Visit note: chain of model shops and two aircraft kit makers

They want a low-profile digital RC servo for aerobatic model aircraft. Their wings are too thin for a standard-height servo, yet the control surfaces need full-size torque. We expect 20,000 a year.

What they ask for:
- 10 kg cm (0.98 N m) at stall and 60° in 0.06 s unloaded, both at 7.4 V. A quarter of the stall torque must be held continuously.
- The 10 kg may pull sideways on a 10 mm horn while the servo stalls.
- Supply is 6.0 to 7.4 V from the receiver, 8.4 V from a fresh pack, and about 28 W at stall on 7.4 V.
- Pulses of 900 to 2,100 µs give 60° each way, and programming extends this to 90° each way. A horn turned by hand must not damage anything inside.
- No more than 1° of free play at the horn.
- At most 55 g with its lead.

It must fit:
- a 2 mm tray with an opening of 41 x 20.5 mm and screws at 49 x 10 mm, in standard rubbers for 4.7 mm holes;
- 18 mm of depth below the tray face and 15 mm above it, output included;
- standard horns: 25-tooth spline, 5.9 mm across, 4 mm high, M3 screw;
- a receiver header with three pins at 2.54 mm, on a 300 mm lead.

It lives in a dry fuselage or wing, so nobody asks for water resistance. Owners do open servos, so it should come apart with a screwdriver.

Works cost should stay under 32 euros.

We are an ordinary small-drives maker. We have sheet metal, moulding, machining, gear cutting, heat treatment, printing and electronics assembly, with suppliers for castings, forgings, springs, motors, bearings, rubber and plating.

---

**What the horn asks of the inside**

At 1,000°/s the output turns at 167 rpm. The hard case is a stall with 10 kg across the horn: 0.98 N m of torque and 98 N sideways, about 3 mm above the case. The tray fixes length and width, so the remaining freedom is how to stack motor, gears and electronics in 33 mm of height.

**Motor under the gears, standing up**

A brushed coreless motor, 16 mm across and 12 mm long, runs at 26,600 rpm. Laid on its side it would take 16 mm of height where it now takes 12. That would raise the 29.2 mm stack to 33.2 mm, over the limit. So it stands shaft up, with the gears above it and the potentiometer beside it.

A brushless motor would last longer, but it needs six power transistors and rotor sensing. The brushed one needs four transistors, and the cost aim decides for it.

**Four meshes on two pins**

The ratio can be at most 26,600 / 167, or 159. Three equal meshes would need 5.4 each. An 11-tooth final pinion of module 0.4 would then drive 60 teeth, a wheel 24 mm across in a 20 mm case. Four meshes of 9:42, 10:31, 10:31 and 11:39 give 159, and the largest wheel is 16.1 mm across.

With a pin for each compound gear, all in a row, the motor would stand 30 mm from the output and its can would end 7 mm outside the case. So gears A and C share one pin and turn independently, while gear B stands on a second pin 6.15 mm away.

That second pin falls over the rim of wheel A, whose radius is 6.47 mm. A small bridge therefore reaches over the rim to hold the pin. Gear B gets a tall hub, hollowed to 5 mm, that covers the 4.6 mm bridge.

**Teeth that survive a stall**

The motor gives 10 mN m at 3.8 A. Times 159 that is 1.59 N m, so the train must pass 62 %, or about 89 % per mesh.

At the output the tooth force is 0.98 / 0.0078 = 126 N, or 134 N along the flank normal. Over a 3.2 mm face, on flanks of 0.75 and 2.67 mm radius, this presses with about 1,600 MPa. The mesh before it reaches about 1,900 MPa. In a stall, case-hardened flanks may take about 2,400 MPa. The limit for the output gear's steel and the bending at the tooth roots have to be worked out before release. Brass or plastic teeth are out, and titanium stays far softer than case-hardened steel and tends to gall.

- Gears A, B and C are 16MnCr5, hobbed and case-hardened.
- The output gear is stainless 420, hardened through.
- The motor pinion sees under 1,000 MPa and stays in tempered 42CrMo4.

Faces grow with the torque: 0.8, 1.1, 1.8 and 3.2 mm. Pinions are shifted outward against undercut, and wheels inward by the same amount, so the centre distances stay standard.

Each compound gear is two pieces. A hob needs room to run out, which a one-piece gear this short does not have. The pinion's own teeth, cut down at one end, form a spline that presses into the wheel.

**Holding the output shaft**

The sideways pull overhangs the bearings. They are 5.8 mm apart, centre to centre, and the pull acts 11.05 mm above the lower one. The upper bearing takes 98 x 11.05 / 5.8 = 187 N. The last mesh can add 40 N, giving 227 N.

Both bearings are MR106, 6 x 10 x 2.5 mm, with a static rating of about 218 N. A 12 mm bearing would run into wheel C, which passes the present one with 0.17 mm to spare. I keep the 10 mm size. The rating is the load that leaves a dent of a ten-thousandth of the ball's diameter. Where slight dents are acceptable, handbooks allow a static safety of 0.5, and here it is 218 / 227 = 0.96.

The lower bearing sits in a recess under the output wheel and stands on a hollow post. Placed wholly below the wheel it would add 1.1 mm of height. The hollow post also lets the potentiometer's shaft reach the output directly.

**One metal piece under every axis**

The meshes need their centres within about 0.03 mm. The middle case is therefore milled from 6061-T6 and anodised. Deck, bearing post, bridge and both pin seats are cut in the same set-up. It also surrounds the motor and takes its heat. A die casting would still need all those seats milled. It is a dear piece, and I spend the money here.

The covers are moulded in PA6-GF30 with 1 mm walls, at half the density of aluminium. Moulding holds only about 0.1 mm. So the top cover is moulded with 0.15 mm of stock on its rim, seats and four corner flats, which are then milled in one set-up. The flats locate it on the middle case with 0.01 mm a side.

The tabs are 2.5 mm thick. The side pull tips the servo with 98 x 12.5 = 1,225 N mm, which is 61 N at each screw over the 10 mm pitch. At the tab's root that is about 27 MPa, where moist PA6-GF30 breaks at about 100 MPa.

**Feedback and end stops**

A potentiometer is screwed under the deck. Its split blade springs into a slot in the output gear, so the feedback has no play. A magnetic sensor would avoid wear, but it needs a magnet and a second small board under the post.

The firmware stops at 90° each way, the mechanical stops stand at 100° and the track ends at 110°. A pin in the output gear meets ribs in the top cover. At stall torque it presses with 0.98 / 0.00605 = 162 N on 1.63 x 1.3 mm, or 76 MPa, against the same 100 MPa. That suits a horn turned by hand up to this torque, but not a hit at full speed.

**Board, wires and lead**

The 0.8 mm board lies under the potentiometer, with a bay cut out for the motor. Its wings sit in a groove of the middle case, and a foam pad on the bottom cover holds them there.

The bridge short-brakes the motor, and a shunt limits the current to 3.9 A. Inner wires are soldered with the board beside the case, then folded in as loops of about 28 mm. That saves connectors.

The lead leaves through a rubber grommet, squeezed in the bottom cover's end wall. Its nose sticks out 1.5 mm, making 42 mm in a 41 mm opening, so the servo goes in lead end first. It can tilt by 8.9°, which lowers that end by 6.3 mm. The nose's top is 3.9 mm up, so it clears a 2 mm tray.

**Putting it together**

1. Screw the potentiometer under the deck, set to mid-track.
2. Drop in the second pin, slide gear A under the bridge and press the centre pin through it.
3. Fit the motor from below, with its pinion already pressed on, and drive its two screws from above.
4. Add the output gear with its bearings, then gear B, then gear C. Grease the teeth and pins.
5. Fit the top cover with its two brass bushes.
6. Thread the lead through the grommet and solder all wires. Lay in the grommet, fold in the board and close the bottom cover.

Four 2 x 18 mm tapping screws clamp all three case sections, so the servo opens from below with one screwdriver.

**Check against the brief**

- Torque, 0.98 N m: to be tested; it needs the train to pass 62 %, and more with the shorter ratio that the speed calls for. A better train stalls higher and loads the teeth in proportion.
- Speed: missed. 26,600 / 159 = 167 rpm, or 60° in 0.06 s, with nothing left over for drag and starting, so the real time is longer. The ratio must come down by what these two take, which has to be measured on a first train; the train must then pass more than 62 %. If it can't, the motor has to be stronger, which takes a higher current limit than 3.9 A and may exceed the 28 W at stall.
- Continuous quarter torque: to be tested. At about 0.95 A the winding makes 1.7 W.
- 10 kg sideways at stall: met by calculation. The upper bearing is about 4 % over its static rating, 227 N against 218 N, a safety of 0.96 where 0.5 is allowed. Whether the output still turns smoothly after many such stalls is to be tested.
- Supply and power: 7.4 V x 3.8 A = 28 W, met by calculation. The board's range up to 8.4 V is to be tested. The firmware cuts back after 1.2 s of stall.
- Travel: 90° each way, met, with the stops at 100°. That pulses of 900 to 2,100 µs give 60° each way is up to the firmware, and to be tested. A load pulling with the motion may carry the output past its target, by an estimated 11° at full torque, which would reach the stops. They aren't made for such a hit, so the firmware must brake earlier near the ends. To be tested.
- Horn turned by hand: the potentiometer is safe, as the stops come 10° before the track's end. A turn harder than stall torque, or a fast one, is to be tested on the stops; if the cover's ribs give way, they need a metal insert.
- Free play: estimated at 0.5° against 1°, to be tested. Gear C's bore is too small to grind after hardening, so the first lot must be measured.
- Mass: 45 g with the lead is the design figure; the pieces add up to an estimated 48 g. Either is under 55 g, so met.
- Tray: body 40.5 x 20 mm plus the 1.5 mm nose, holes at 49 x 10 mm, 15.7 mm below the tabs' underside and 13.5 mm above it. Met, with the lead end entering first and rubber flanges up to 1.5 mm thick.
- Horn and receiver fit: the M3 thread and the plug on a 300 mm lead are met. The spline is 4 mm high, but its milled grooves reach full depth only 0.5 mm above the case, so the seating of horns is to be tested. If they stand off, the grooves must start lower on the shaft.
- Dry use: met; there are no seals.
- Opening with a screwdriver: met for the case, the output gear and gears B and C. Gear A stays on its pressed pin, and replacing the motor, potentiometer or board also takes a soldering iron. The press keeps the meshes true and connectors would add cost, so I ask the buyer whether owners can live with this.
- Cost: not costed. Moulded covers, the brushed motor, the potentiometer and soldered wires serve it; the milled case works against it. The sum for 20,000 a year has to be set against the 32 euros before release.

There is no holding brake, so without power the output can be turned.

**Still too slow**

The model below does not have the shorter ratio yet. That holds up its release.

design.py (build123d, millimetres) builds the pieces and their assembly, and ends with product, the parts list, where each made piece names the folder of its shop programs. Its other words: bodies: what moves as one, the first standing still; joins: how the copies of a body hold; joints: a tree, each at 0 in the pose drawn; stops: copies that meet at the end of a range; couples: gears, screws, belts and cables; cables: drawn only; order: each copy with the way it comes from, and how far; show: about six seconds of the product at work; stands: false if it is held, hung or bolted down; mounted: what a wall, door or bench holds; yearly: how many are made in a year; spec: the ratings, loads, sizes and flows of such a product; drives: what moves each axis; tools: tool points with their payload; tolerances: datums, sizes and fits that matter, by piece. Part 1 of 2:

FILE: design.py
"""Low-profile digital servo: coreless motor, four spur meshes, 25-tooth output in two ball bearings."""
import functools
import math
from collections import namedtuple

from build123d import *


def polar(radius, angle, about=(0, 0)):
    return about[0] + radius * math.cos(math.radians(angle)), about[1] + radius * math.sin(math.radians(angle))


# Case. Heights count from the heads of the case screws; the case pieces are built in place.
LENGTH, WIDTH, HEIGHT, CORNER_R = 40.5, 20, 25.2, 1.5
WALL, ROOT_R, DRAFT = 1.0, 0.3, 0.6
SLOPE = math.tan(math.radians(DRAFT))
BASE_Z, BAND_Z0, BAND_Z1, BAND_EDGE = 0.4, 3.9, 10.9, 0.15
SCREW_X, SCREW_Y = LENGTH / 2 - 2, WIDTH / 2 - 2
SCREW_D, SCREW_HEAD_D, SCREW_HEAD_H = 2, 3.5, 1.3
SCREW_L, SCREW_HOLE_D, SCREW_PILOT_D, SCREW_BOSS_R = 18, 2.2, 1.7, 1.95
SCREW_THREAD_Z, SCREW_PILOT_TOP = 14.5, 21
RELIEF_R = 2.3

# Top cover
ROOF_Z, ROOF_EDGE_R = 24.1, 0.8
ROOF_KNEE_X, ROOF_KNEE_R, ROOF_OUTPUT_END_Z = -11.3, 20, 22.3
ROOF_FALL_X, ROOF_LABEL_END_Z = 4, 22.7
COLLAR_D, COLLAR_FLANK, COLLAR_BLEND_R, COLLAR_RING_D, SHAFT_HOLE_D = 10.9, 38, 2, 10.2, 6.3
PIN_BOSS_D, PIN_BOSS_Z = 4.1, 24.8
PLATFORM_Z = 24.6
PLATFORM_SECTIONS = [(22.5, 5.4, 18.5, 18.3), (PLATFORM_Z, 5.6, 17.4, 16.8)]  # height, from x, to x, width
LABEL_X, LABEL_L, LABEL_W, LABEL_R, LABEL_T, LABEL_SINK, LABEL_GAP = 11.3, 10.4, 15.7, 1, 0.5, 0.1, 0.2
TAB_SPAN, TAB_W, TAB_Z, TAB_T, TAB_R = 54, 18.8, 15.7, 2.5, 1
MOUNT_PITCH, MOUNT_HOLE_D, MOUNT_THROAT = (49, 10), 4.7, 3.4  # the standard servo tray's hole pattern, 49 x 10
RIB_SPAN, RIB_W, RIB_H = 49, 2.4, 0.7
BLEND_R = 0.2  # at the feet of pin bosses, label platform, tabs and ribs

# Middle case and base. The corner faces of spigot and lip are placed by their distance from the case screws.
SPIGOT_L, SPIGOT_W, LIP_CORNER = 38.2, 17.7, 2.15  # 0.15 a side clear of the covers
SPIGOT_WALL, CRADLE_WALL, POCKET_R = 0.85, 1, 2.1
END_POCKET_X, END_POCKET_L, END_POCKET_W = 15.25, 10.8, 6
LIP_Z, CEILING_Z, DECK_Z0, DECK_Z1 = 3.1, 12.6, 13.5, 14.7
# The meshes need their centres within 0.03 and the mould holds 0.1, so the top cover is moulded with stock on its rim, its seats
# and the four corner faces that locate it on the spigot, and these are then milled in one set-up
SEAT_STOCK, REGISTER, REGISTER_PLAY = 0.15, 1.8, 0.01
FLOOR_Z, FLOOR_SINK, STEP_Z = BASE_Z + WALL, 0.2, 2.1
BOARD_T, BOARD_END_X, BOARD_PLAY, BOARD_GAP = 0.8, -17.3, 0.2, 0.4
BOARD_Z = BAND_Z0 - BOARD_T
GROOVE_X, GROOVE_L, WING_SPAN = -6.75, 12.5, 17.5  # the board's wings lie in a groove across the lip
PAD_X, PAD_L, PAD_W, PAD_R, PAD_T = -8, 10, 10, 2, 2.5  # squeezed by a third, it holds the board in the groove
CORE_D = 1.3  # three cores of 22 AWG
LEAD_Z = BOARD_Z - CORE_D / 2  # they run straight on to the board's underside
GROMMET_W, GROMMET_WALL, GROMMET_LIP, GROMMET_NOSE = 5.8, 0.8, 0.8, 1.5  # the nose is low enough to enter a tray of 41 x 20.5
GROMMET_SQUEEZE, GROMMET_NOTCH_W = 0.4, 8  # closing the case squeezes the waist onto the cores
TERMINAL_NOTCH_W, TERMINAL_NOTCH_Z = 6, 7

# Gear train, 159 : 1, pressure angle 20. Each wheel is shifted inward as far as its pinion outward, and the pinions' tips are
# shortened to a land of half a module, the motor pinion's to 0.3. The fast meshes have the most backlash; at the output it all comes to 0.5 deg
Gear = namedtuple("Gear", "module teeth shift addendum backlash")
PRESSURE_ANGLE = 20
MOTOR_PINION, WHEEL_A = Gear(0.3, 9, 0.45, 0.9, 0.02), Gear(0.3, 42, -0.45, 1, 0.04)
PINION_A, WHEEL_B = Gear(0.3, 10, 0.4, 0.85, 0.015), Gear(0.3, 31, -0.4, 1, 0.03)
PINION_B, WHEEL_C = Gear(0.3, 10, 0.4, 0.85, 0.01), Gear(0.3, 31, -0.4, 1, 0.015)
PINION_C, OUTPUT_WHEEL = Gear(0.4, 11, 0.4, 0.88, 0.01), Gear(0.4, 39, -0.4, 1, 0.006)


def centres(pinion, wheel):
    return pinion.module * (pinion.teeth + wheel.teeth) / 2


def tip_r(gear):
    return gear.module * (gear.teeth / 2 + gear.shift + gear.addendum)


def root_r(gear):
    return gear.module * (gear.teeth / 2 + gear.shift - 1.25)


def stub_r(gear):
    """Where a pinion carries its wheel, its teeth are cut down to a spline."""
    return round(root_r(gear) + 1.15 * gear.module, 2)


OUTPUT_AT = (-10.9, 0)
CENTRE_PIN_ANGLE, SECOND_PIN_ANGLE = -12.7, -6
CENTRE_PIN_AT = polar(centres(PINION_C, OUTPUT_WHEEL), CENTRE_PIN_ANGLE, OUTPUT_AT)
SECOND_PIN_AT = polar(centres(PINION_B, WHEEL_C), SECOND_PIN_ANGLE, CENTRE_PIN_AT)
MOTOR_ANGLE = math.degrees(math.asin(-CENTRE_PIN_AT[1] / centres(MOTOR_PINION, WHEEL_A)))
MOTOR_AT = (polar(centres(MOTOR_PINION, WHEEL_A), MOTOR_ANGLE, CENTRE_PIN_AT)[0], 0)

# Fits and heights in the gearbox
END_PLAY, GEAR_GAP, EDGE, MOUTH = 0.05, 0.2, 0.1, 0.15
LEAD_IN, LEAD_IN_ANGLE = 0.3, 30  # of pins and small bores
LEAD_IN_R = LEAD_IN * math.tan(math.radians(LEAD_IN_ANGLE))
PRESS, PIN_PRESS, BLADE_PINCH, SLIDE, ANODISING = 0.02, 0.01, 0.04, 0.01, 0.01  # on the diameter
BUSH_D, BUSH_SEAT_D, BUSH_Z = 3, 2.96, 22.65
PINION_A_Z, PINION_C_Z = DECK_Z1 + END_PLAY, 17.2
WHEEL_A_Z, WHEEL_A_T = DECK_Z1 + GEAR_GAP, 0.8
WHEEL_B_Z, WHEEL_B_T = WHEEL_A_Z + WHEEL_A_T + GEAR_GAP, 1.1
OUTPUT_WHEEL_Z, OUTPUT_WHEEL_T = 17.3, 3.2
WHEEL_C_Z, WHEEL_C_T = OUTPUT_WHEEL_Z + OUTPUT_WHEEL_T + GEAR_GAP, 1.8
GEAR_TOP_Z = BUSH_Z - END_PLAY
HUB_B_D, HUB_B_TOP, HOLLOW_B_D = 6.4, 20.45, 5
BRIDGE_D, BRIDGE_TOP, BRIDGE_FOOT_X = 4.6, 18.8, CENTRE_PIN_AT[0] + tip_r(WHEEL_A) + GEAR_GAP
PINION_B_Z = BRIDGE_TOP + END_PLAY
Pin = namedtuple("Pin", "at d length foot_z seat_d bush_l")
CENTRE_PIN_D, SECOND_PIN_D = 1.5, 1.2
CENTRE_PIN = Pin(CENTRE_PIN_AT, CENTRE_PIN_D, 10.4, DECK_Z0, CENTRE_PIN_D - PIN_PRESS, 1.35)  # pressed into the deck
SECOND_PIN = Pin(SECOND_PIN_AT, SECOND_PIN_D, 7.05, 16.7, SECOND_PIN_D + SLIDE + ANODISING, 1.2)  # captive between bridge and cover
PINS = (CENTRE_PIN, SECOND_PIN)
# Gears A and B run fast and have room for a film of grease; gear C fits closer, as its play shows at the output. Too small to grind,
# the bores are broached before a thin case-hardening; that and the pressed-on wheel take up part of the play
RUNNING_PLAY, CLOSE_PLAY = 0.025, 0.02
BORE_A_D, BORE_B_D, BORE_C_D = CENTRE_PIN_D + RUNNING_PLAY, SECOND_PIN_D + RUNNING_PLAY, CENTRE_PIN_D + CLOSE_PLAY

# Output
BEARING_D, BEARING_OD, BEARING_W = 6, 10, 2.5  # ball bearing MR106
INNER_RING_OD, OUTER_RING_D, RING_RELIEF = 7.2, 8.8, 0.15
LOWER_BEARING_Z, UPPER_BEARING_Z, OUTPUT_END_PLAY = WHEEL_B_Z, 21.7, 0.1
POST_TOP, SEAT_TOP = LOWER_BEARING_Z + BEARING_W - 0.1, UPPER_BEARING_Z + BEARING_W + OUTPUT_END_PLAY
SEAT_OD, SEAT_Z, OUTPUT_HUB_D, SHOULDER_D = 12.8, 22.3, 12, 6.8
JOURNAL_D, RECESS_D = BEARING_D + 0.008, BEARING_OD - 0.008  # ground; the turning rings are pressed up to shoulders
POST_D, SEAT_D = BEARING_D - SLIDE - ANODISING, BEARING_OD + SLIDE  # the standing rings slide
SPLINE_TEETH, SPLINE_D, SPLINE_ROOT_D = 25, 5.9, 5.25  # the standard 25T servo spline
SPLINE_Z, SPLINE_TOP, SPLINE_LEAD = HEIGHT, 29.2, 0.3
HORN_THREAD, HORN_THREAD_L, HORN_DRILL_D, HORN_DRILL_L = 3, 5, 2.5, 6.5  # M3 for the horn screw
TRAVEL, STOP_ANGLE, TRACK_ANGLE = 90, 100, 110  # to each side: the program's limit, the stops, the potentiometer's track
STOP_PIN_R, STOP_HOLE_D, STOP_PIN_D, STOP_PIN_SINK, STOP_HEAD_D, STOP_HEAD_H = 6.05, 1.5, 1.56, 1.8, 1.8, 1.65
STOP_FACE_X, STOP_T, STOP_Z = 1.4, 2.2, 20.65  # the cover's stop ribs, from the output axis
BLADE_T, BLADE_SLIT, BLADE_SLOT_L, BLADE_SLOT_TOP = 1.5, 0.5, 4.6, 20.6
BLADE_SLOT_W = BLADE_T - BLADE_PINCH  # the blade's two leaves spring together, so the feedback has no play

# Motor and potentiometer
MOTOR_D, MOTOR_L, MOTOR_PILOT_D, MOTOR_PILOT_H, MOTOR_SHAFT_D = 16, 12, 4, 0.4, 1.2
CRADLE_D, MOTOR_SEAT_D = MOTOR_D + 0.1, MOTOR_PILOT_D + SLIDE + ANODISING
WINDING_D, WINDING_Z = (13, 14.2), (-10.3, -2.9)
SMALL_SCREW_D, SMALL_SCREW_PITCH, SMALL_SCREW_L, SMALL_SCREW_HOLE_D = 1.6, 0.35, 3, 1.8
MOTOR_HOLES, MOTOR_THREAD_L = [polar(6, a) for a in (100, -20)], 2.5
MOTOR_PINION_Z, MOTOR_PINION_L = 14, 1.7
MOTOR_TAG_Y, MOTOR_TAG_Z, MOTOR_TAG_OUT, MOTOR_OHMS = 1.5, 6, 9.8, 1.85
POT_D, POT_H, POT_EAR_W, POT_EAR_T, POT_EAR_R, POT_ANGLE = 9, 3.5, 3.4, 0.8, 6.4, 110
POT_Z, POT_BUSH_D, POT_BUSH_H, POT_SHAFT_D = CEILING_Z - POT_H, 4, 3.5, 3
POT_SCREWS = [polar(POT_EAR_R, POT_ANGLE + a) for a in (0, 180)]
POT_PINS, POT_PIN_L = [(-1.6, -3.2), (0, -3.2), (1.6, -3.2)], 1.2

# Where the wires meet the board
LEAD_PADS = [(-15.5, y) for y in (-1.6, 0, 1.6)]  # signal, supply, ground
MOTOR_WIRE_HOLES = [(-2.3, y) for y in (6.2, -6.2)]
POT_WIRE_HOLES = [(x, -6.8) for x in (-13.4, -11.95, -10.5)]  # 3.3 V, wiper, ground
MOTOR_WIRE_D, MOTOR_WIRE_HOLE_D, POT_WIRE_D, POT_WIRE_HOLE_D, WIRE_LOOP_Y = 0.8, 0.8, 0.5, 0.6, 7.2

# Lead and plug
PLUG_L, PLUG_W, PLUG_T, PLUG_PITCH = 14, 7.9, 2.6, 2.54  # receiver header, three pins of 0.64 at 2.54
HANK_AT, HANK_STRAIGHT, HANK_R = (-22, 22.5), 20, 11.5

BELOW = (Align.CENTER, Align.CENTER, Align.MAX)
ABOVE = (Align.CENTER, Align.CENTER, Align.MIN)


def level(z):
    return Plane.XY.offset(z)


def screw_corners():
    return GridLocations(2 * SCREW_X, 2 * SCREW_Y, 2, 2)


def turned(profile):
    """A body of revolution about z from its (radius, height) corners."""
    with BuildPart() as body:
        with BuildSketch(Plane.XZ):
            with BuildLine():
                Polyline(profile, close=True)
            make_face()
        revolve(axis=Axis.Z)
    return body.part


# ---------------------------------------------------------------- case

def roof_profile(drop):
    """The side view: level in the middle, a ramp to the output end and a long curve to the label end."""
    end = LENGTH / 2
    with BuildSketch(Plane.XZ) as side:
        with BuildLine():
            first, last = (-end, ROOF_OUTPUT_END_Z - drop), (end, ROOF_LABEL_END_Z - drop)
            FilletPolyline(first, (ROOF_KNEE_X, ROOF_Z - drop), (ROOF_FALL_X, ROOF_Z - drop), radius=ROOF_KNEE_R)
            TangentArc((ROOF_FALL_X, ROOF_Z - drop), last, tangent=(1, 0))
            Polyline(last, (end, 0), (-end, 0), first)
        make_face()
    return side.sketch


def roofed(plan, drop, edge_r):
    """A plan drawn up with draft from the top cover's rim to its roof."""
    with BuildPart() as box:
        with BuildSketch(level(BAND_Z1)):
            add(plan)
        extrude(amount=HEIGHT - BAND_Z1)
        draft(box.faces().filter_by(Plane.XY, reverse=True), level(BAND_Z1), DRAFT)
        extrude(roof_profile(drop), amount=WIDTH, both=True, mode=Mode.INTERSECT)
        fillet([e for e in box.edges() if e.bounding_box().min.Z > TAB_Z], edge_r)
    return box.part


def corner_blocks(radius):
    """Four squares, rounded about the case screws and open to the corners."""
    side = LENGTH - 2 * SCREW_X + 2 * radius
    with BuildSketch() as blocks:
        with GridLocations(LENGTH, WIDTH, 2, 2):
            RectangleRounded(side, side, radius)
    return blocks.sketch


def outer_plan():
    with BuildSketch() as plan:
        RectangleRounded(LENGTH, WIDTH, CORNER_R)
    return plan.sketch


def inner_plan():
    """Inside both covers, the screw bosses run into the corners"""
    with BuildSketch() as plan:
        Rectangle(LENGTH - 2 * WALL, WIDTH - 2 * WALL)
        add(corner_blocks(SCREW_BOSS_R), mode=Mode.SUBTRACT)
        fillet([v for v in plan.vertices() if abs(v.X) > SCREW_X + 0.5 or abs(v.Y) > SCREW_Y + 0.5], 2 * ROOT_R)
    return plan.sketch


def label_platform():
    with BuildPart() as platform:
        for z, x0, x1, width in PLATFORM_SECTIONS:
            with BuildSketch(level(z)):
                with Locations(((x0 + x1) / 2, 0)):
                    RectangleRounded(x1 - x0, width, 0.6)
        loft(ruled=True)
        fillet(platform.edges().group_by(Axis.Z)[-1], 0.25)
    return platform.part


def mounting_tabs():
    with BuildPart() as tabs:
        with BuildSketch(level(TAB_Z)) as plan:
            RectangleRounded(TAB_SPAN, TAB_W, TAB_R)
            with GridLocations(*MOUNT_PITCH, 2, 2):
                Circle(MOUNT_HOLE_D / 2, mode=Mode.SUBTRACT)
            with GridLocations(TAB_SPAN, MOUNT_PITCH[1], 2, 2):
                Rectangle(TAB_SPAN - MOUNT_PITCH[0], MOUNT_THROAT, mode=Mode.SUBTRACT)
            fillet([v for v in plan.vertices() if abs(v.X) > MOUNT_PITCH[0] / 2 + 1 and abs(v.Y) < TAB_W / 2 - 2 * TAB_R], 0.3)
        extrude(amount=TAB_T)
        fillet(tabs.edges().group_by(Axis.Z)[-1], 0.2)
        with BuildSketch(level(TAB_Z + TAB_T)):
            SlotOverall(RIB_SPAN, RIB_W)
        extrude(amount=RIB_H)
        fillet(tabs.edges(Select.LAST).filter_by(Plane.XY), BLEND_R)
    return tabs.part


@functools.cache
def cover_skin():
    """The top cover's outside, as one solid."""
    flank, ring = math.tan(math.radians(COLLAR_FLANK)), COLLAR_RING_D / 2
    with BuildPart() as skin:
        add(roofed(outer_plan(), 0, ROOF_EDGE_R))
        # Under the tabs the end walls draft toward the rim.
        with BuildSketch(Plane.XZ):
            root = LENGTH / 2 - SLOPE * (TAB_Z + 1 - BAND_Z1)
            with BuildLine():
                Polyline((root, TAB_Z + 1), (root - SLOPE * (TAB_Z + 1), 0), (LENGTH, 0), (LENGTH, TAB_Z + 1), close=True)
            make_face()
            mirror(about=Plane.YZ)
        extrude(amount=WIDTH, both=True, mode=Mode.SUBTRACT)
        # Collar, blended into the roof, with its fine ring
        with Locations((*OUTPUT_AT, HEIGHT)):
            Cone(COLLAR_D / 2 + 3 * flank, COLLAR_D / 2, 3, align=BELOW)
        cone = max(skin.faces().filter_by(GeomType.CONE), key=lambda f: f.bounding_box().max.Z)
        fillet([e for e in cone.edges() if e.bounding_box().max.Z < ROOF_Z + 0.1], COLLAR_BLEND_R)
        fillet(skin.edges().group_by(Axis.Z)[-1], 0.3)
        with Locations((*OUTPUT_AT, HEIGHT)):
            add(turned([(ring - 0.3, 0.1), (ring, -0.1), (ring + 0.3, 0.1)]), mode=Mode.SUBTRACT)
        # The blind seats of the two gear pins show as bosses; the second runs into the label platform.
        for at, top in ((CENTRE_PIN_AT, PIN_BOSS_Z), (SECOND_PIN_AT, PLATFORM_Z)):
            with BuildPart(mode=Mode.PRIVATE) as boss:
                with Locations((*at, top)):
                    Cylinder(PIN_BOSS_D / 2, 1, align=BELOW)
                fillet(boss.edges().group_by(Axis.Z)[-1], 0.15)
            add(boss.part)
        add(label_platform())
        left, (_, _, right, width) = CENTRE_PIN_AT[0] - PIN_BOSS_D, PLATFORM_SECTIONS[0]
        feet = [e for e in skin.edges() if all(left < v.X < right and abs(v.Y) < width / 2 - BLEND_R and TAB_Z < v.Z < ROOF_Z + 0.05 for v in e.vertices())]
        fillet(feet, BLEND_R)
        with BuildSketch(level(PLATFORM_Z - LABEL_SINK)):
            with Locations((LABEL_X, 0)):
                RectangleRounded(LABEL_L + 2 * LABEL_GAP, LABEL_W + 2 * LABEL_GAP, LABEL_R + LABEL_GAP)
        extrude(amount=1, mode=Mode.SUBTRACT)
        add(mounting_tabs())
        fillet([e for e in skin.edges(Select.NEW) if e.bounding_box().min.Z > TAB_Z + TAB_T - 0.05], BLEND_R)
    return skin.part


def spigot_outline(corner, inset=0):
    """Eight sides; the four corner faces stand this far from the case screws."""
    with BuildSketch() as outline:
        Rectangle(SPIGOT_L - 2 * inset, SPIGOT_W - 2 * inset)
        chamfer(outline.vertices(), (SPIGOT_L + SPIGOT_W) / 2 - 2 * inset - SCREW_X - SCREW_Y + (corner + inset) * math.sqrt(2))
        fillet(outline.vertices(), POCKET_R + SPIGOT_WALL - inset)
    return outline.sketch


REGISTER_TOP = DECK_Z1 + GEAR_GAP


@functools.cache
def cover_room(stock=0):
    """The gear room in the top cover, with its seats and screw holes; stock is what the mould leaves for the mill"""
    seat_r, mouth_r, lip_z = SEAT_D / 2 - stock, BEARING_OD / 2 + 0.2, SEAT_TOP - stock
    with BuildPart() as room:
        add(roofed(inner_plan(), WALL, ROOT_R))
        with BuildSketch(level(TAB_Z)):
            with Locations((LABEL_X + 0.8, 0)):
                RectangleRounded(LABEL_L - 2, LABEL_W - 0.7, 1)
        extrude(amount=PLATFORM_Z - LABEL_SINK - WALL - TAB_Z)
        fillet(room.edges().group_by(Axis.Z)[-1], ROOT_R)
        # Flats on the four screw bosses locate the cover on the spigot.
        if not stock:
            with BuildSketch(level(BAND_Z1)):
                add(spigot_outline(REGISTER))
            extrude(amount=REGISTER_TOP - BAND_Z1)
        # Bearing seat, open toward gear C; under it the stop pin's track
        with BuildSketch(level(SEAT_Z)):
            with Locations(OUTPUT_AT):
                Circle(SEAT_OD / 2)
            with Locations(CENTRE_PIN_AT):
                Rectangle(16, 6, rotation=CENTRE_PIN_ANGLE, mode=Mode.SUBTRACT)
        extrude(amount=HEIGHT - SEAT_Z, mode=Mode.SUBTRACT)
        track_r = STOP_PIN_R + STOP_HEAD_D / 2 + GEAR_GAP
        with Locations(OUTPUT_AT):
            add(turned([(0, STOP_Z), (track_r, STOP_Z), (track_r, SEAT_Z - 0.35), (track_r - 0.35, SEAT_Z), (0, SEAT_Z)]))
        # Two stop ribs, tied to roof and side walls, each with a bed for the pin's head
        with BuildSketch(level(STOP_Z)):
            with Locations(OUTPUT_AT):
                with Locations((STOP_FACE_X, 0)):
                    Rectangle(STOP_T, WIDTH, align=(Align.MIN, Align.CENTER))
                Circle(mouth_r, mode=Mode.SUBTRACT)
                with Locations(*[polar(STOP_PIN_R, 180 + side * STOP_ANGLE) for side in (-1, 1)]):
                    Circle(STOP_HEAD_D / 2, mode=Mode.SUBTRACT)
        extrude(amount=HEIGHT - STOP_Z, mode=Mode.SUBTRACT)
        with Locations(OUTPUT_AT):
            add(turned([(0, SEAT_Z), (mouth_r, SEAT_Z), (seat_r, SEAT_Z + 0.3 + 1.5 * stock), (seat_r, lip_z),
                        (OUTER_RING_D / 2, lip_z), (OUTER_RING_D / 2, SEAT_TOP + 0.1), (SHAFT_HOLE_D / 2, SEAT_TOP + 0.1),
                        (SHAFT_HOLE_D / 2, HEIGHT), (0, HEIGHT)]))
        # Seats of the pin bushes
        bush_r, mouth_z = BUSH_SEAT_D / 2, BUSH_Z + 0.1
        with Locations(*[(*pin.at, mouth_z) for pin in PINS]):
            Cylinder(bush_r + WALL, 1, align=ABOVE, mode=Mode.SUBTRACT)
        for pin in PINS:
            floor_z = BUSH_Z + pin.bush_l - stock
            with Locations(pin.at):
                add(turned([(0, mouth_z), (bush_r + MOUTH, mouth_z), (bush_r - stock, mouth_z + MOUTH + stock), (bush_r - stock, floor_z), (0, floor_z)]))
        with screw_corners():
            add(turned([(0, BAND_Z1), (SCREW_HOLE_D / 2, BAND_Z1), (SCREW_D / 2 + 0.05, SCREW_THREAD_Z - 0.3),
                        (SCREW_PILOT_D / 2, SCREW_THREAD_Z), (SCREW_PILOT_D / 2 - SLOPE * (SCREW_PILOT_TOP - SCREW_THREAD_Z), SCREW_PILOT_TOP),
                        (0, SCREW_PILOT_TOP)]))
    return room.part


def make_top_cover():
    with BuildPart() as cover:
        add(cover_skin())
        add(cover_room(), mode=Mode.SUBTRACT)
    return cover.part


def electronics_pocket():
    with BuildSketch() as pocket:
        add(spigot_outline(LIP_CORNER, SPIGOT_WALL))
        with Locations(MOTOR_AT):
            Circle(CRADLE_D / 2 + CRADLE_WALL, mode=Mode.SUBTRACT)
            Rectangle(LENGTH, WIDTH, align=(Align.MIN, Align.CENTER), mode=Mode.SUBTRACT)
        fillet(pocket.vertices().group_by(Axis.X)[-1], POCKET_R)
    return pocket.sketch


def end_pocket():
    with BuildSketch() as pocket:
        with Locations((END_POCKET_X, 0)):
            SlotOverall(END_POCKET_L, END_POCKET_W, rotation=90)
    return pocket.sketch


def countersunk_hole(d, mouth_z, end_z, lead):
    """A round hole from one height to another, with a chamfer at its mouth."""
    return turned([(0, mouth_z), (d / 2 + lead, mouth_z), (d / 2, mouth_z + math.copysign(lead, end_z - mouth_z)), (d / 2, end_z), (0, end_z)])


def make_middle_case():
    """The blue band, and in one with it the deck that carries motor, potentiometer, lower bearing and both gear pins."""
    with BuildPart() as case:
        with BuildSketch(level(BAND_Z0)):
            add(outer_plan())
        extrude(amount=BAND_Z1 - BAND_Z0)
        chamfer(case.edges().filter_by(Plane.XY), BAND_EDGE)
        # Spigot with the deck as its top, and lip
        for corner, start, end, outer in ((REGISTER + REGISTER_PLAY, BAND_Z1, DECK_Z1, -1), (LIP_CORNER, BAND_Z0, LIP_Z, 0)):
            with BuildSketch(level(start)):
                add(spigot_outline(corner))
            extrude(amount=end - start)
            chamfer(case.edges().group_by(Axis.Z)[outer], LEAD_IN)
        # Hollow post for the lower bearing
        with Locations((*OUTPUT_AT, DECK_Z1)):
            Cylinder(SHOULDER_D / 2, LOWER_BEARING_Z - DECK_Z1, align=ABOVE)
            Cylinder(POST_D / 2, POST_TOP - DECK_Z1, align=ABOVE)
        chamfer(case.edges().group_by(Axis.Z)[-1], LEAD_IN)
        # The second pin's bridge stands in the hollow of wheel B, and is undercut for wheel A
        with Locations((*SECOND_PIN_AT, DECK_Z1)):
            Cylinder(BRIDGE_D / 2, BRIDGE_TOP - DECK_Z1, align=ABOVE)
        chamfer(case.edges().group_by(Axis.Z)[-1], LEAD_IN)
        with Locations((BRIDGE_FOOT_X, SECOND_PIN_AT[1], DECK_Z1)):
            Box(BRIDGE_D, 2 * BRIDGE_D, WHEEL_B_Z - DECK_Z1, align=(Align.MAX, Align.CENTER, Align.MIN), mode=Mode.SUBTRACT)
        for pin, mouth_z in ((CENTRE_PIN, DECK_Z1), (SECOND_PIN, BRIDGE_TOP)):
            with Locations(pin.at):
                add(countersunk_hole(pin.seat_d, mouth_z, pin.foot_z, MOUTH), mode=Mode.SUBTRACT)
        # From below: electronics room, end pocket, motor cradle, and the seats and screw holes of motor and potentiometer
        extrude(electronics_pocket(), amount=CEILING_Z, mode=Mode.SUBTRACT)
        extrude(end_pocket(), amount=DECK_Z0, mode=Mode.SUBTRACT)
        with Locations(MOTOR_AT):
            add(countersunk_hole(CRADLE_D, LIP_Z, DECK_Z0, LEAD_IN), mode=Mode.SUBTRACT)
            add(countersunk_hole(MOTOR_SEAT_D, DECK_Z0, WHEEL_B_Z, MOUTH), mode=Mode.SUBTRACT)
            with Locations(*MOTOR_HOLES):
                Cylinder(SMALL_SCREW_HOLE_D / 2, DECK_Z1, align=ABOVE, mode=Mode.SUBTRACT)
        with Locations(OUTPUT_AT):
            add(countersunk_hole(POT_BUSH_D, CEILING_Z, POST_TOP, LEAD_IN), mode=Mode.SUBTRACT)
            with Locations(*POT_SCREWS):
                Cylinder(SMALL_SCREW_D / 2, DECK_Z1, align=ABOVE, mode=Mode.SUBTRACT)  # tapped M1.6
        with screw_corners():
            Cylinder(SCREW_HOLE_D / 2, BAND_Z1, align=ABOVE, mode=Mode.SUBTRACT)
        # Groove for the board, and notches for the grommet and the motor's solder tags
        for x, length, width, top in ((GROOVE_X, GROOVE_L, WIDTH, BAND_Z0), (-LENGTH / 2, 6, GROMMET_NOTCH_W, BAND_Z0),
                                      (MOTOR_AT[0] - MOTOR_D / 2, 6, TERMINAL_NOTCH_W, TERMINAL_NOTCH_Z)):
            with Locations((x, 0)):
                Box(length, width, top, align=ABOVE, mode=Mode.SUBTRACT)
    return case.part


@functools.cache
def base_skin():
    with BuildPart() as skin:
        with BuildSketch(level(BAND_Z0)):
            add(outer_plan())
        extrude(amount=BASE_Z - BAND_Z0, taper=2 * DRAFT)
        fillet(skin.edges().group_by(Axis.Z)[0], 0.3)
        extrude(corner_blocks(RELIEF_R), amount=SCREW_HEAD_H, mode=Mode.SUBTRACT)
    return skin.part


GROMMET_NOTCH_H = BAND_Z0 - FLOOR_Z + FLOOR_SINK


@functools.cache
def base_room():
    """The inside of the bottom cover: it steps over the screw heads, and the floor is sunk under motor and grommet"""
    with BuildPart() as room:
        with BuildSketch(level(BAND_Z0)):
            add(inner_plan())
        extrude(amount=FLOOR_Z - BAND_Z0, taper=DRAFT)
        extrude(corner_blocks(RELIEF_R + 0.8), amount=STEP_Z, mode=Mode.SUBTRACT)
        fillet(room.edges().group_by(Axis.Z)[0], ROOT_R)
        with Locations((*MOTOR_AT, FLOOR_Z)):
            Cone(MOTOR_D / 2, MOTOR_D / 2 + 2 * FLOOR_SINK, FLOOR_SINK, align=BELOW)
        with BuildSketch(level(BAND_Z0)):
            with Locations((-LENGTH / 2, 0)):
                Rectangle(WALL + 0.1, GROMMET_W, align=(Align.MIN, Align.CENTER))
                with Locations((WALL, 0)):
                    Rectangle(GROMMET_LIP + 0.2, GROMMET_NOTCH_W, align=(Align.MIN, Align.CENTER))
        extrude(amount=-GROMMET_NOTCH_H)
        with Locations((0, 0, SCREW_HEAD_H)):
            with screw_corners():
                Cylinder(SCREW_HOLE_D / 2, BAND_Z0 - SCREW_HEAD_H, align=ABOVE)
    return room.part


def make_bottom_cover():
    with BuildPart() as cover:
        add(base_skin())
        add(base_room(), mode=Mode.SUBTRACT)
    return cover.part


def make_label():
    with BuildPart() as label:
        with BuildSketch():
            RectangleRounded(LABEL_L, LABEL_W, LABEL_R)
        extrude(amount=LABEL_T)
    return label.part


def make_board_pad():
    with BuildPart() as pad:
        with BuildSketch():
            RectangleRounded(PAD_L, PAD_W, PAD_R)
        extrude(amount=PAD_T)
    return pad.part


def grommet_passage():
    with BuildSketch(Plane.YZ) as passage:
        SlotOverall(3 * CORE_D + 0.1, CORE_D)
    return passage.sketch


def make_grommet():
    """Its waist lies in the bottom cover's notch, under the middle case; x = 0 is the case's end face"""
    lips, height = GROMMET_W + 2 * GROMMET_LIP, GROMMET_NOTCH_H + GROMMET_SQUEEZE
    with BuildPart() as grommet:
        for x, width in ((0, lips), (-GROMMET_NOSE, GROMMET_W)):
            with BuildSketch(Plane.YZ.offset(x)):
                RectangleRounded(width, CORE_D + 2 * GROMMET_WALL, 1)
        loft(ruled=True)
        with BuildSketch(Plane.YZ):
            Rectangle(GROMMET_W, height)
        extrude(amount=WALL)
        with BuildSketch(Plane.YZ.offset(WALL)):
            RectangleRounded(lips, height, 0.5)
        extrude(amount=GROMMET_LIP)
        extrude(grommet_passage(), amount=5, both=True, mode=Mode.SUBTRACT)
    return grommet.part


def board_outline():
    """It lies inside the lip, with two wings in the groove and a bay for the motor"""
    with BuildSketch() as outline:
        add(spigot_outline(LIP_CORNER, SPIGOT_WALL + BOARD_PLAY))
        with Locations((BOARD_END_X, 0)):
            Rectangle(GROOVE_X - BOARD_END_X, WIDTH, align=(Align.MIN, Align.CENTER), mode=Mode.INTERSECT)
        with Locations((GROOVE_X, 0)):
            RectangleRounded(GROOVE_L - 2 * BOARD_PLAY, WING_SPAN, 0.5)
        with Locations(MOTOR_AT):
            Circle(MOTOR_D / 2 + BOARD_GAP, mode=Mode.SUBTRACT)
    return outline.sketch


def make_control_board():
    with BuildPart() as board:
        with BuildSketch():
            add(board_outline())
            for holes, d in ((MOTOR_WIRE_HOLES, MOTOR_WIRE_HOLE_D), (POT_WIRE_HOLES, POT_WIRE_HOLE_D)):
                with Locations(*holes):
                    Circle(d / 2, mode=Mode.SUBTRACT)
        extrude(amount=BOARD_T)
    return board.part


# ---------------------------------------------------------------- gears

def flank_point(gear, radius, side):
    """A point of the involute that bounds the first tooth gap; the first tooth points along +x."""
    pressure, pitch_r = math.radians(PRESSURE_ANGLE), gear.module * gear.teeth / 2
    thickness = gear.module * (math.pi / 2 + 2 * gear.shift * math.tan(pressure)) - gear.backlash
    roll = math.acos(min(pitch_r * math.cos(pressure) / radius, 1))
    half_tooth = thickness / (2 * pitch_r) + math.tan(pressure) - pressure - math.tan(roll) + roll
    middle = 180 / gear.teeth
    return polar(radius, middle + side * (middle - math.degrees(half_tooth)))


def tooth_gaps(gear):
    base_r = gear.module * gear.teeth / 2 * math.cos(math.radians(PRESSURE_ANGLE))
    start, end = max(base_r, root_r(gear)), tip_r(gear) + 0.03 * gear.module
    with BuildSketch() as gap:
        with BuildLine():
            for side in (-1, 1):
                ThreePointArc(*(flank_point(gear, start + (end - start) * t, side) for t in (0, 0.45, 1)))
                if start > root_r(gear):
                    Line(flank_point(gear, root_r(gear), side), flank_point(gear, start, side))
            for radius in (root_r(gear), end):
                ThreePointArc(flank_point(gear, radius, -1), polar(radius, 180 / gear.teeth), flank_point(gear, radius, 1))
        make_face()
    return Sketch([gap.face().rotate(Axis.Z, k * 360 / gear.teeth) for k in range(gear.teeth)])


def spline_socket(pinion):
    """The toothed hole of a wheel: PRESS tight on the stubs of its pinion's teeth."""
    with BuildSketch() as socket:
        Circle(stub_r(pinion) - PRESS / 2)
        add(tooth_gaps(pinion), mode=Mode.SUBTRACT)
        Circle(root_r(pinion) + 0.04)
    return socket.sketch


def socket_mouth_r(pinion):
    return stub_r(pinion) + EDGE


def socket_mouth(pinion):
    """The countersink by which a pinion enters its wheel; it hangs under z = 0."""
    return turned([(0, 0), (socket_mouth_r(pinion), 0), (0, -socket_mouth_r(pinion))])


def pinion_blank(gear, length, stub):
    """The outside of a pinion, from its spline end at z = 0; there the teeth taper away, which leads them in and leaves a plain thrust face."""
    return [(root_r(gear) - 0.02, 0), (stub_r(gear), LEAD_IN), (stub_r(gear), stub), (tip_r(gear), stub),
            (tip_r(gear), length - EDGE), (tip_r(gear) - EDGE, length)]


PINION_A_BLANK = pinion_blank(PINION_A, PINION_C_Z - END_PLAY - PINION_A_Z, WHEEL_A_Z + WHEEL_A_T - PINION_A_Z)
PINION_B_BLANK = pinion_blank(PINION_B, GEAR_TOP_Z - PINION_B_Z, HUB_B_TOP - PINION_B_Z)
PINION_C_BLANK = pinion_blank(PINION_C, GEAR_TOP_Z - PINION_C_Z, GEAR_TOP_Z - WHEEL_C_Z)
MOTOR_PINION_BLANK = [(tip_r(MOTOR_PINION), 0), (tip_r(MOTOR_PINION), MOTOR_PINION_L - EDGE), (tip_r(MOTOR_PINION) - EDGE, MOTOR_PINION_L)]
MOTOR_PINION_BORE_D = MOTOR_SHAFT_D - PRESS


def small_bore(d, length, both_ends=False):
    """The corners of a bore, from its far end back to its lead-in at z = 0."""
    far = [(d / 2 + LEAD_IN_R, length), (d / 2, length - LEAD_IN)] if both_ends else [(d / 2, length)]
    return [*far, (d / 2, LEAD_IN), (d / 2 + LEAD_IN_R, 0)]


def pinion(gear, blank, bore_d, both_ends=True):
    length = blank[-1][1]
    with BuildPart() as part:
        add(turned([*blank, *small_bore(bore_d, length, both_ends)]))
        extrude(tooth_gaps(gear), amount=length, dir=(0, 0, 1), mode=Mode.SUBTRACT)
    return part.part


def make_motor_pinion():
    return pinion(MOTOR_PINION, MOTOR_PINION_BLANK, MOTOR_PINION_BORE_D, both_ends=False)


def make_pinion_a():
    return pinion(PINION_A, PINION_A_BLANK, BORE_A_D)


def make_pinion_b():
    return pinion(PINION_B, PINION_B_BLANK, BORE_B_D)


def make_pinion_c():
    return pinion(PINION_C, PINION_C_BLANK, BORE_C_D)


def flat_wheel(gear, thickness, on_pinion):
    with BuildPart() as wheel:
        Cylinder(tip_r(gear), thickness, align=ABOVE)
        with Locations((0, 0, thickness)):
            add(socket_mouth(on_pinion), mode=Mode.SUBTRACT)
        extrude(tooth_gaps(gear), amount=thickness, dir=(0, 0, 1), mode=Mode.SUBTRACT)
        extrude(spline_socket(on_pinion), amount=thickness, dir=(0, 0, 1), mode=Mode.SUBTRACT)
    return wheel.part


def make_wheel_a():
    return flat_wheel(WHEEL_A, WHEEL_A_T, PINION_A)


def make_wheel_c():
    return flat_wheel(WHEEL_C, WHEEL_C_T, PINION_C)


HUB_B_H, HOLLOW_B_DEPTH = HUB_B_TOP - WHEEL_B_Z, PINION_B_Z + 0.1 - WHEEL_B_Z


def make_wheel_b():
    """A tall hollow hub covers the bridge and lifts pinion B past pinion C."""
    with BuildPart() as wheel:
        Cylinder(tip_r(WHEEL_B), WHEEL_B_T, align=ABOVE)
        Cylinder(HUB_B_D / 2, HUB_B_H, align=ABOVE)
        add(countersunk_hole(HOLLOW_B_D, 0, HOLLOW_B_DEPTH, LEAD_IN), mode=Mode.SUBTRACT)
        with Locations((0, 0, HUB_B_H)):
            add(socket_mouth(PINION_B), mode=Mode.SUBTRACT)
        extrude(tooth_gaps(WHEEL_B), amount=WHEEL_B_T, dir=(0, 0, 1), mode=Mode.SUBTRACT)
        extrude(spline_socket(PINION_B), amount=HUB_B_H, dir=(0, 0, 1), mode=Mode.SUBTRACT)
    return wheel.part


OUTPUT_WHEEL_TOP, RECESS_TOP = OUTPUT_WHEEL_Z + OUTPUT_WHEEL_T, LOWER_BEARING_Z + BEARING_W
OUTPUT_RECESS = [(RECESS_D / 2 + 0.3, LOWER_BEARING_Z), (RECESS_D / 2, LOWER_BEARING_Z + 0.3), (RECESS_D / 2, RECESS_TOP),
                 (OUTER_RING_D / 2, RECESS_TOP), (OUTER_RING_D / 2, RECESS_TOP + RING_RELIEF), (0, RECESS_TOP + RING_RELIEF)]
OUTPUT_HUB = [(OUTPUT_HUB_D / 2, LOWER_BEARING_Z), (OUTPUT_HUB_D / 2, OUTPUT_WHEEL_Z), (tip_r(OUTPUT_WHEEL) - EDGE, OUTPUT_WHEEL_Z),
              (tip_r(OUTPUT_WHEEL), OUTPUT_WHEEL_Z + EDGE), (tip_r(OUTPUT_WHEEL), OUTPUT_WHEEL_TOP)]
OUTPUT_SHAFT = [(SHOULDER_D / 2, OUTPUT_WHEEL_TOP), (SHOULDER_D / 2, UPPER_BEARING_Z), (JOURNAL_D / 2, UPPER_BEARING_Z), (JOURNAL_D / 2, SPLINE_Z - 0.4),
                (SPLINE_D / 2, SPLINE_Z - 0.1), (SPLINE_D / 2, SPLINE_TOP - SPLINE_LEAD), (SPLINE_D / 2 - SPLINE_LEAD, SPLINE_TOP)]


def serrations():
    """The spline's right-angled grooves; they are milled, not rolled, and so run out at the collar"""
    root, side = SPLINE_ROOT_D / 2, 0.5
    with BuildPart() as grooves:
        with BuildSketch(level(SPLINE_Z)):
            with PolarLocations(root + side / math.sqrt(2), SPLINE_TEETH, start_angle=90):
                Rectangle(side, side, rotation=45)
        extrude(amount=SPLINE_TOP - SPLINE_Z)
        with Locations((0, 0, SPLINE_Z)):
            Cone(root + side, root - 0.1, side + 0.1, align=ABOVE, mode=Mode.SUBTRACT)
    return grooves.part


def make_output_gear():
    """Wheel, shaft and spline in one, at the height at which it stands in the case."""
    with BuildPart() as gear:
        add(turned([*OUTPUT_RECESS[::-1], *OUTPUT_HUB, *OUTPUT_SHAFT, (0, SPLINE_TOP)]))
        with BuildSketch(level(OUTPUT_WHEEL_Z)):
            add(tooth_gaps(OUTPUT_WHEEL))
        extrude(amount=OUTPUT_WHEEL_T, mode=Mode.SUBTRACT)
        add(serrations(), mode=Mode.SUBTRACT)
        with Locations((0, 0, SPLINE_TOP)):
            thread_r, drill_r = HORN_THREAD / 2, HORN_DRILL_D / 2
            add(turned([(0, 0), (thread_r + 0.1, 0), (thread_r, -0.1), (thread_r, -HORN_THREAD_L), (drill_r, -HORN_THREAD_L),
                        (drill_r, -HORN_DRILL_L), (0, -HORN_DRILL_L - drill_r * math.tan(math.radians(20)))]), mode=Mode.SUBTRACT)
        # Slot for the potentiometer's blade, with its lead-in, and the stop pin's hole under a tooth that never meshes
        with BuildSketch(level(RECESS_TOP + RING_RELIEF)):
            SlotOverall(BLADE_SLOT_L, BLADE_SLOT_W)
        extrude(amount=BLADE_SLOT_TOP - RECESS_TOP - RING_RELIEF, mode=Mode.SUBTRACT)
        chamfer(gear.edges(Select.LAST).group_by(Axis.Z)[0], LEAD_IN)
        with Locations((STOP_PIN_R, 0, OUTPUT_WHEEL_TOP)):
            Cylinder(STOP_HOLE_D / 2, STOP_PIN_SINK, align=BELOW, mode=Mode.SUBTRACT)
    return gear.part


def bush(pin):
    """Plain outside, and turned in one chucking with its bore, so that it centres the pin; its mouth is at z = 0"""
    r = BUSH_D / 2
    return turned([(r - EDGE, 0), (r, EDGE), (r, pin.bush_l - MOUTH), (r - MOUTH, pin.bush_l), *small_bore(pin.d + SLIDE, pin.bush_l)])


def make_pin_bush():
    return bush(CENTRE_PIN)


def make_small_pin_bush():
    return bush(SECOND_PIN)


def round_pin(d, length):
    return turned([(0, 0), (d / 2 - LEAD_IN_R, 0), (d / 2, LEAD_IN), (d / 2, length - LEAD_IN), (d / 2 - LEAD_IN_R, length), (0, length)])


def make_centre_pin():
    return round_pin(CENTRE_PIN.d, CENTRE_PIN.length)


def make_second_pin():
    return round_pin(SECOND_PIN.d, SECOND_PIN.length)


STOP_SHANK_L, STOP_HEAD_EDGE = STOP_PIN_SINK - 0.2, 0.2


def make_stop_pin():
    """Its knurled shank is pressed in until the head seats"""
    shank_r, head_r, top = STOP_PIN_D / 2, STOP_HEAD_D / 2, STOP_SHANK_L + STOP_HEAD_H
    return turned([(0, 0), (shank_r - LEAD_IN_R, 0), (shank_r, LEAD_IN), (shank_r, STOP_SHANK_L), (head_r, STOP_SHANK_L),
                   (head_r, top - STOP_HEAD_EDGE), (head_r - STOP_HEAD_EDGE, top), (0, top)])


# ---------------------------------------------------------------- bought parts

def bearing_ring(bore_d, outside_d):
    with BuildPart() as ring:
        Cylinder(outside_d / 2, BEARING_W, align=ABOVE)
        Hole(bore_d / 2)
        chamfer(ring.edges().filter_by(GeomType.CIRCLE).filter_by(lambda e: round(2 * e.radius, 2) in (BEARING_D, BEARING_OD)), 0.2)
    return ring.part


def make_bearing_inner_ring():
    return bearing_ring(BEARING_D, INNER_RING_OD)


def make_bearing_outer_ring():
    return bearing_ring(INNER_RING_OD + 0.1, BEARING_OD)  # with balls and cage


def winding(air):
    """The self-supporting copper cup on its commutator disc; it turns between magnet and can."""
    inner, outer = (d / 2 for d in WINDING_D)
    low, high = WINDING_Z
    return turned([(0, low - air), (outer + air, low - air), (outer + air, high + air), (inner - air, high + air),
                   (inner - air, low + 0.7 + air), (0, low + 0.7 + air)])


def make_motor():
    """Can, magnet and brush cap; z = 0 is its face."""
    with BuildPart() as motor:
        Cylinder(MOTOR_D / 2, MOTOR_L, align=BELOW)
        chamfer(motor.edges().filter_by(GeomType.CIRCLE), 0.3)
        Cylinder(MOTOR_PILOT_D / 2, MOTOR_PILOT_H, align=ABOVE)
        with Locations((1 - MOTOR_D / 2, 0, MOTOR_TAG_Z - DECK_Z0)):
            with GridLocations(0, 2 * MOTOR_TAG_Y, 1, 2):
                Box(MOTOR_TAG_OUT + 1 - MOTOR_D / 2, 0.3, 1.2, align=(Align.MAX, Align.CENTER, Align.CENTER))
        Cylinder(MOTOR_SHAFT_D / 2 + 0.02, 2 * (MOTOR_L - 0.5), mode=Mode.SUBTRACT)
        add(winding(0.15), mode=Mode.SUBTRACT)
        with Locations(*MOTOR_HOLES):
            Cylinder(SMALL_SCREW_D / 2, MOTOR_THREAD_L, align=BELOW, mode=Mode.SUBTRACT)
    return motor.part


def make_motor_rotor():
    with BuildPart() as rotor:
        with Locations((0, 0, 0.55 - MOTOR_L)):
            add(round_pin(MOTOR_SHAFT_D, MOTOR_PINION_Z + MOTOR_PINION_L - DECK_Z0 + MOTOR_L - 0.55))
        add(winding(0))
    return rotor.part

def make_potentiometer():
    with BuildPart() as pot:
        Cylinder(POT_D / 2, POT_H, align=ABOVE)
        Cylinder(POT_BUSH_D / 2 - 0.02, POT_H + POT_BUSH_H, align=ABOVE)
        chamfer(pot.edges().group_by(Axis.Z)[-1], LEAD_IN)
        with BuildSketch(level(POT_H)):
            SlotCenterToCenter(2 * POT_EAR_R, POT_EAR_W, rotation=POT_ANGLE)
            with Locations(*POT_SCREWS):
                Circle(SMALL_SCREW_HOLE_D / 2, mode=Mode.SUBTRACT)
        extrude(amount=-POT_EAR_T)
        with Locations(*POT_PINS):
            Box(0.7, 0.3, POT_PIN_L, align=BELOW)
        with Locations((0, 0, 1)):
            Cylinder(POT_SHAFT_D / 2 + 0.02, 10, align=ABOVE, mode=Mode.SUBTRACT)
    return pot.part


def make_potentiometer_shaft():
    """It ends in a split blade, which slips into the output gear's slot with a finger's force."""
    top, blade_l = BLADE_SLOT_TOP - 0.15 - POT_Z, 3.5
    with BuildPart() as shaft:
        with Locations((0, 0, 1.05)):
            Cylinder(POT_SHAFT_D / 2, top - 1.05, align=ABOVE)
        with Locations((0, 0, top)):
            with GridLocations(0, BLADE_T + 2, 1, 2):
                Box(POT_SHAFT_D, 2, blade_l, align=BELOW, mode=Mode.SUBTRACT)
        chamfer(shaft.edges().group_by(Axis.Z)[-1], LEAD_IN)
        with Locations((0, 0, top)):
            Box(POT_SHAFT_D, BLADE_SLIT, blade_l, align=BELOW, mode=Mode.SUBTRACT)
    return shaft.part


def pan_screw(d, length, head_d, head_h, point=0.3):
    with BuildPart() as screw:
        Cylinder(head_d / 2, head_h, align=ABOVE)
        fillet(screw.edges().group_by(Axis.Z)[-1], 0.65 * head_h)
        add(turned([(0, 0), (d / 2, 0), (d / 2, point - length), (d / 2 - min(point, 0.35 * d), -length), (0, -length)]))
        with BuildSketch(level(head_h)):
            Rectangle(0.56 * head_d, 0.13 * head_d)
            Rectangle(0.13 * head_d, 0.56 * head_d)
        extrude(amount=-0.7 * head_h, taper=8, mode=Mode.SUBTRACT)
    return screw.part


def make_case_screw():
    return pan_screw(SCREW_D, SCREW_L, SCREW_HEAD_D, SCREW_HEAD_H)


def make_motor_screw():
    return pan_screw(SMALL_SCREW_D, SMALL_SCREW_L, 3.2, 1.3, 0.2)


def make_potentiometer_screw():
    return make_motor_screw()


def make_plug():
    """Stands on its edge; the wires enter at x = 0, and two bevels key it."""
    with BuildPart() as plug:
        with BuildSketch(Plane.YZ) as section:
            Rectangle(PLUG_T, PLUG_W)
            chamfer(section.vertices().group_by(Axis.X)[-1], 0.6)
        extrude(amount=PLUG_L)
        for x, depth, size in ((0, 1, CORE_D + 0.2), (PLUG_L, -6, 0.9)):
            with BuildSketch(Plane.YZ.offset(x)):
                with GridLocations(0, PLUG_PITCH, 1, 3):
                    Rectangle(size, size)
            extrude(amount=depth, mode=Mode.SUBTRACT)
    return plug.part


# ---------------------------------------------------------------- assembly

def meshed(gear, turn, mate, line):
    """The turn at which mate meshes with gear; line is the direction from gear to mate."""
    return line + 180 + 180 / mate.teeth - (turn - line) * gear.teeth / mate.teeth


TURN_OUTPUT = 180  # centred, the stop pin points away from the gears
TURN_C = meshed(OUTPUT_WHEEL, TURN_OUTPUT, PINION_C, CENTRE_PIN_ANGLE)
TURN_B = meshed(WHEEL_C, TURN_C, PINION_B, SECOND_PIN_ANGLE)
TURN_A = meshed(WHEEL_B, TURN_B, PINION_A, SECOND_PIN_ANGLE + 180)
TURN_MOTOR = meshed(WHEEL_A, TURN_A, MOTOR_PINION, MOTOR_ANGLE)
FLIP = Rot(180, 0, 0)
PLUG_AT = (HANK_AT[0] + PLUG_L / 2 - 2, HANK_AT[1], PLUG_W / 2)


def on(at, z, turn=0):
    return Location((*at, z), (0, 0, turn))


if __name__ == "__main__":
    inner_ring, outer_ring = make_bearing_inner_ring(), make_bearing_outer_ring()
    case_screw, motor_screw, pot_screw = make_case_screw(), make_motor_screw(), make_potentiometer_screw()
    assembly = Compound(children=[
        Location() * make_middle_case(),  # Middle case-1
        Location() * make_top_cover(),  # Top cover-1
        Location() * make_bottom_cover(),  # Bottom cover-1
        Pos(LABEL_X, 0, PLATFORM_Z - LABEL_SINK) * make_label(),  # Label-1
        on(OUTPUT_AT, 0, TURN_OUTPUT) * make_output_gear(),  # Output gear-1
        on(OUTPUT_AT, OUTPUT_WHEEL_TOP - STOP_SHANK_L, TURN_OUTPUT) * Pos(STOP_PIN_R, 0) * make_stop_pin(),  # Stop pin-1
        *[on(OUTPUT_AT, z) * inner_ring for z in (LOWER_BEARING_Z, UPPER_BEARING_Z)],  # Bearing inner ring
        *[on(OUTPUT_AT, z) * outer_ring for z in (LOWER_BEARING_Z, UPPER_BEARING_Z)],  # Bearing outer ring
        on(CENTRE_PIN_AT, GEAR_TOP_Z, TURN_C) * FLIP * make_pinion_c(),  # Pinion C-1
        on(CENTRE_PIN_AT, WHEEL_C_Z + WHEEL_C_T, TURN_C) * FLIP * make_wheel_c(),  # Wheel C-1
        on(SECOND_PIN_AT, PINION_B_Z, TURN_B) * make_pinion_b(),  # Pinion B-1
        on(SECOND_PIN_AT, WHEEL_B_Z, TURN_B) * make_wheel_b(),  # Wheel B-1
        on(CENTRE_PIN_AT, PINION_A_Z, TURN_A) * make_pinion_a(),  # Pinion A-1
        on(CENTRE_PIN_AT, WHEEL_A_Z, TURN_A) * make_wheel_a(),  # Wheel A-1
        on(MOTOR_AT, MOTOR_PINION_Z, TURN_MOTOR) * make_motor_pinion(),  # Motor pinion-1
        on(CENTRE_PIN_AT, CENTRE_PIN.foot_z) * make_centre_pin(),  # Centre pin-1
        on(SECOND_PIN_AT, SECOND_PIN.foot_z) * make_second_pin(),  # Second pin-1
        on(CENTRE_PIN_AT, BUSH_Z) * make_pin_bush(),  # Pin bush-1
        on(SECOND_PIN_AT, BUSH_Z) * make_small_pin_bush(),  # Small pin bush-1
        on(MOTOR_AT, DECK_Z0) * make_motor(),  # Motor-1
        on(MOTOR_AT, DECK_Z0) * make_motor_rotor(),  # Motor rotor-1
        *[on(MOTOR_AT, DECK_Z1) * Pos(*at) * motor_screw for at in MOTOR_HOLES],  # Motor screw
        on(OUTPUT_AT, POT_Z) * make_potentiometer(),  # Potentiometer-1
        on(OUTPUT_AT, POT_Z) * make_potentiometer_shaft(),  # Potentiometer shaft-1
        *[on(OUTPUT_AT, CEILING_Z - POT_EAR_T) * Pos(*at) * FLIP * pot_screw for at in POT_SCREWS],  # Potentiometer screw
        Pos(0, 0, BOARD_Z) * make_control_board(),  # Control board-1
        Pos(PAD_X, 0, FLOOR_Z) * make_board_pad(),  # Board pad-1
        Pos(-LENGTH / 2, 0, LEAD_Z) * make_grommet(),  # Grommet-1
        *[corner * Pos(0, 0, SCREW_HEAD_H) * FLIP * case_screw for corner in screw_corners()],  # Case screw
        Location(PLUG_AT, (0, 0, 180)) * make_plug(),  # Plug-1
    ])


def lead_core(k):
    """One core (k = -1, 0, 1) of the 300 mm lead: board, grommet, a quarter twist, the hank behind the case, plug."""
    beside, stacked, (x, y) = k * (CORE_D + 0.05), (k + 1.5) * (CORE_D + 0.05), HANK_AT
    wall, left, right = -LENGTH / 2, x - HANK_STRAIGHT / 2, x + HANK_STRAIGHT / 2
    way = [((*LEAD_PADS[k + 1], LEAD_Z), (-1, 0, 0)), ((wall + WALL + GROMMET_LIP, beside, LEAD_Z), (-1, 0, 0)),
           ((wall - GROMMET_NOSE - 0.5, beside, LEAD_Z), (-1, 0, 0)), ((wall - 9, 2.5 + beside, 2.2 + 0.75 * beside), (-1, 0.9, -0.05)),
           ((wall - 16, 10, stacked), (-1, 1.1, 0))]
    for turn in range(3):
        r = HANK_R - turn * (CORE_D + 0.2)
        inner = r - CORE_D - 0.2
        way += [((left - r, y, stacked), (0, 1, 0)), ((left, y + r, stacked), (1, 0, 0)), ((right, y + r, stacked), (1, 0, 0))]
        if turn < 2:
            way += [((right + r, y, stacked), (0, -1, 0)), ((right, y - r, stacked), (-1, 0, 0)), ((left, y - (r + inner) / 2, stacked), (-1, 0, 0))]
    socket_z = PLUG_AT[2] + k * PLUG_PITCH
    way += [((right + r / 2, y + r / 2, (stacked + socket_z) / 2), (0, -1, 0.2 * (k + 1))), ((right, y, socket_z), (-1, 0, 0)),
            ((PLUG_AT[0] - 0.9, y, socket_z), (-1, 0, 0))]
    return [["case", point, heading] for point, heading in way]


def motor_wire(side):
    """A loop of 28 mm, up one wall of the room and down the other; the two wires cross at different heights."""
    (hole_x, hole_y), tag_x = MOTOR_WIRE_HOLES[side > 0], MOTOR_AT[0] - MOTOR_TAG_OUT + 0.2
    r, loop_x = 3.15 * MOTOR_WIRE_D + 0.45 * (side < 0), tag_x - 1.2
    turn_y, top = side * (WIRE_LOOP_Y - r), MOTOR_TAG_Z + 2 * r
    way = [((tag_x, side * (MOTOR_TAG_Y + 0.15), MOTOR_TAG_Z), (0, side, 0)), ((tag_x - 0.4, turn_y, MOTOR_TAG_Z), (-0.25, side, 0)),
           ((loop_x, side * WIRE_LOOP_Y, top - r), (-0.1, 0, 1)), ((loop_x, turn_y, top), (0.05, -side, 0)),
           ((tag_x, hole_y + side * 3, top), (0.2, -side, 0)), ((hole_x - 0.3, hole_y, top - 3), (0.1, 0, -1)), ((hole_x, hole_y, BAND_Z0), (0, 0, -1))]
    return [["case", point, heading] for point, heading in way]


def potentiometer_wire(k):
    """A hairpin of 27 mm, folded between potentiometer and board."""
    (hole_x, hole_y), x, r, top = POT_WIRE_HOLES[k], OUTPUT_AT[0] + POT_PINS[k][0], 3.2 * POT_WIRE_D, POT_Z - POT_PIN_L / 3
    turn_y, low = WIRE_LOOP_Y - r, top - 2 * r
    way = [((x, POT_PINS[k][1] + 0.15, top), (0, 1, 0)), ((x, turn_y, top), (0, 1, 0)), ((x, WIRE_LOOP_Y, top - r), (0, 0, -1)),
           ((x, turn_y, low), (0, -1, 0)), ((hole_x, hole_y + r, low), (0, -1, 0)), ((hole_x, hole_y, BAND_Z0), (0, 0, -1))]
    return [["case", point, heading] for point, heading in way]


def hinge(name, moves, at, **more):
    return {"name": name, "type": "hinge", "on": "case", "moves": moves, "at": [*at, DECK_Z1], "axis": [0, 0, 1], **more}


def mesh(follows, drive, pinion_gear, wheel_gear, *between):
    return {"follows": follows, "drive": drive, "ratio": -wheel_gear.teeth / pinion_gear.teeth, "between": list(between)}


def made(folder, material, finish):
    return {"folder": folder, "material": material, "finish": finish}


NYLON = "PA6-GF30"
GEAR_STEEL, STAINLESS, CASE_STEEL = "alloy steel 42CrMo4", "stainless steel 420", "case-hardening steel 16MnCr5"
BLACK, BRIGHT = "#222325 plastic", "steel"
MOTOR = f"coreless DC motor 16 x 12, 7.4 V, 26600 rpm, {MOTOR_OHMS} ohm, stall 4 A and 10.5 mN m"
POTENTIOMETER = f"servo potentiometer 5 kOhm, {2 * TRACK_ANGLE} deg, split blade"
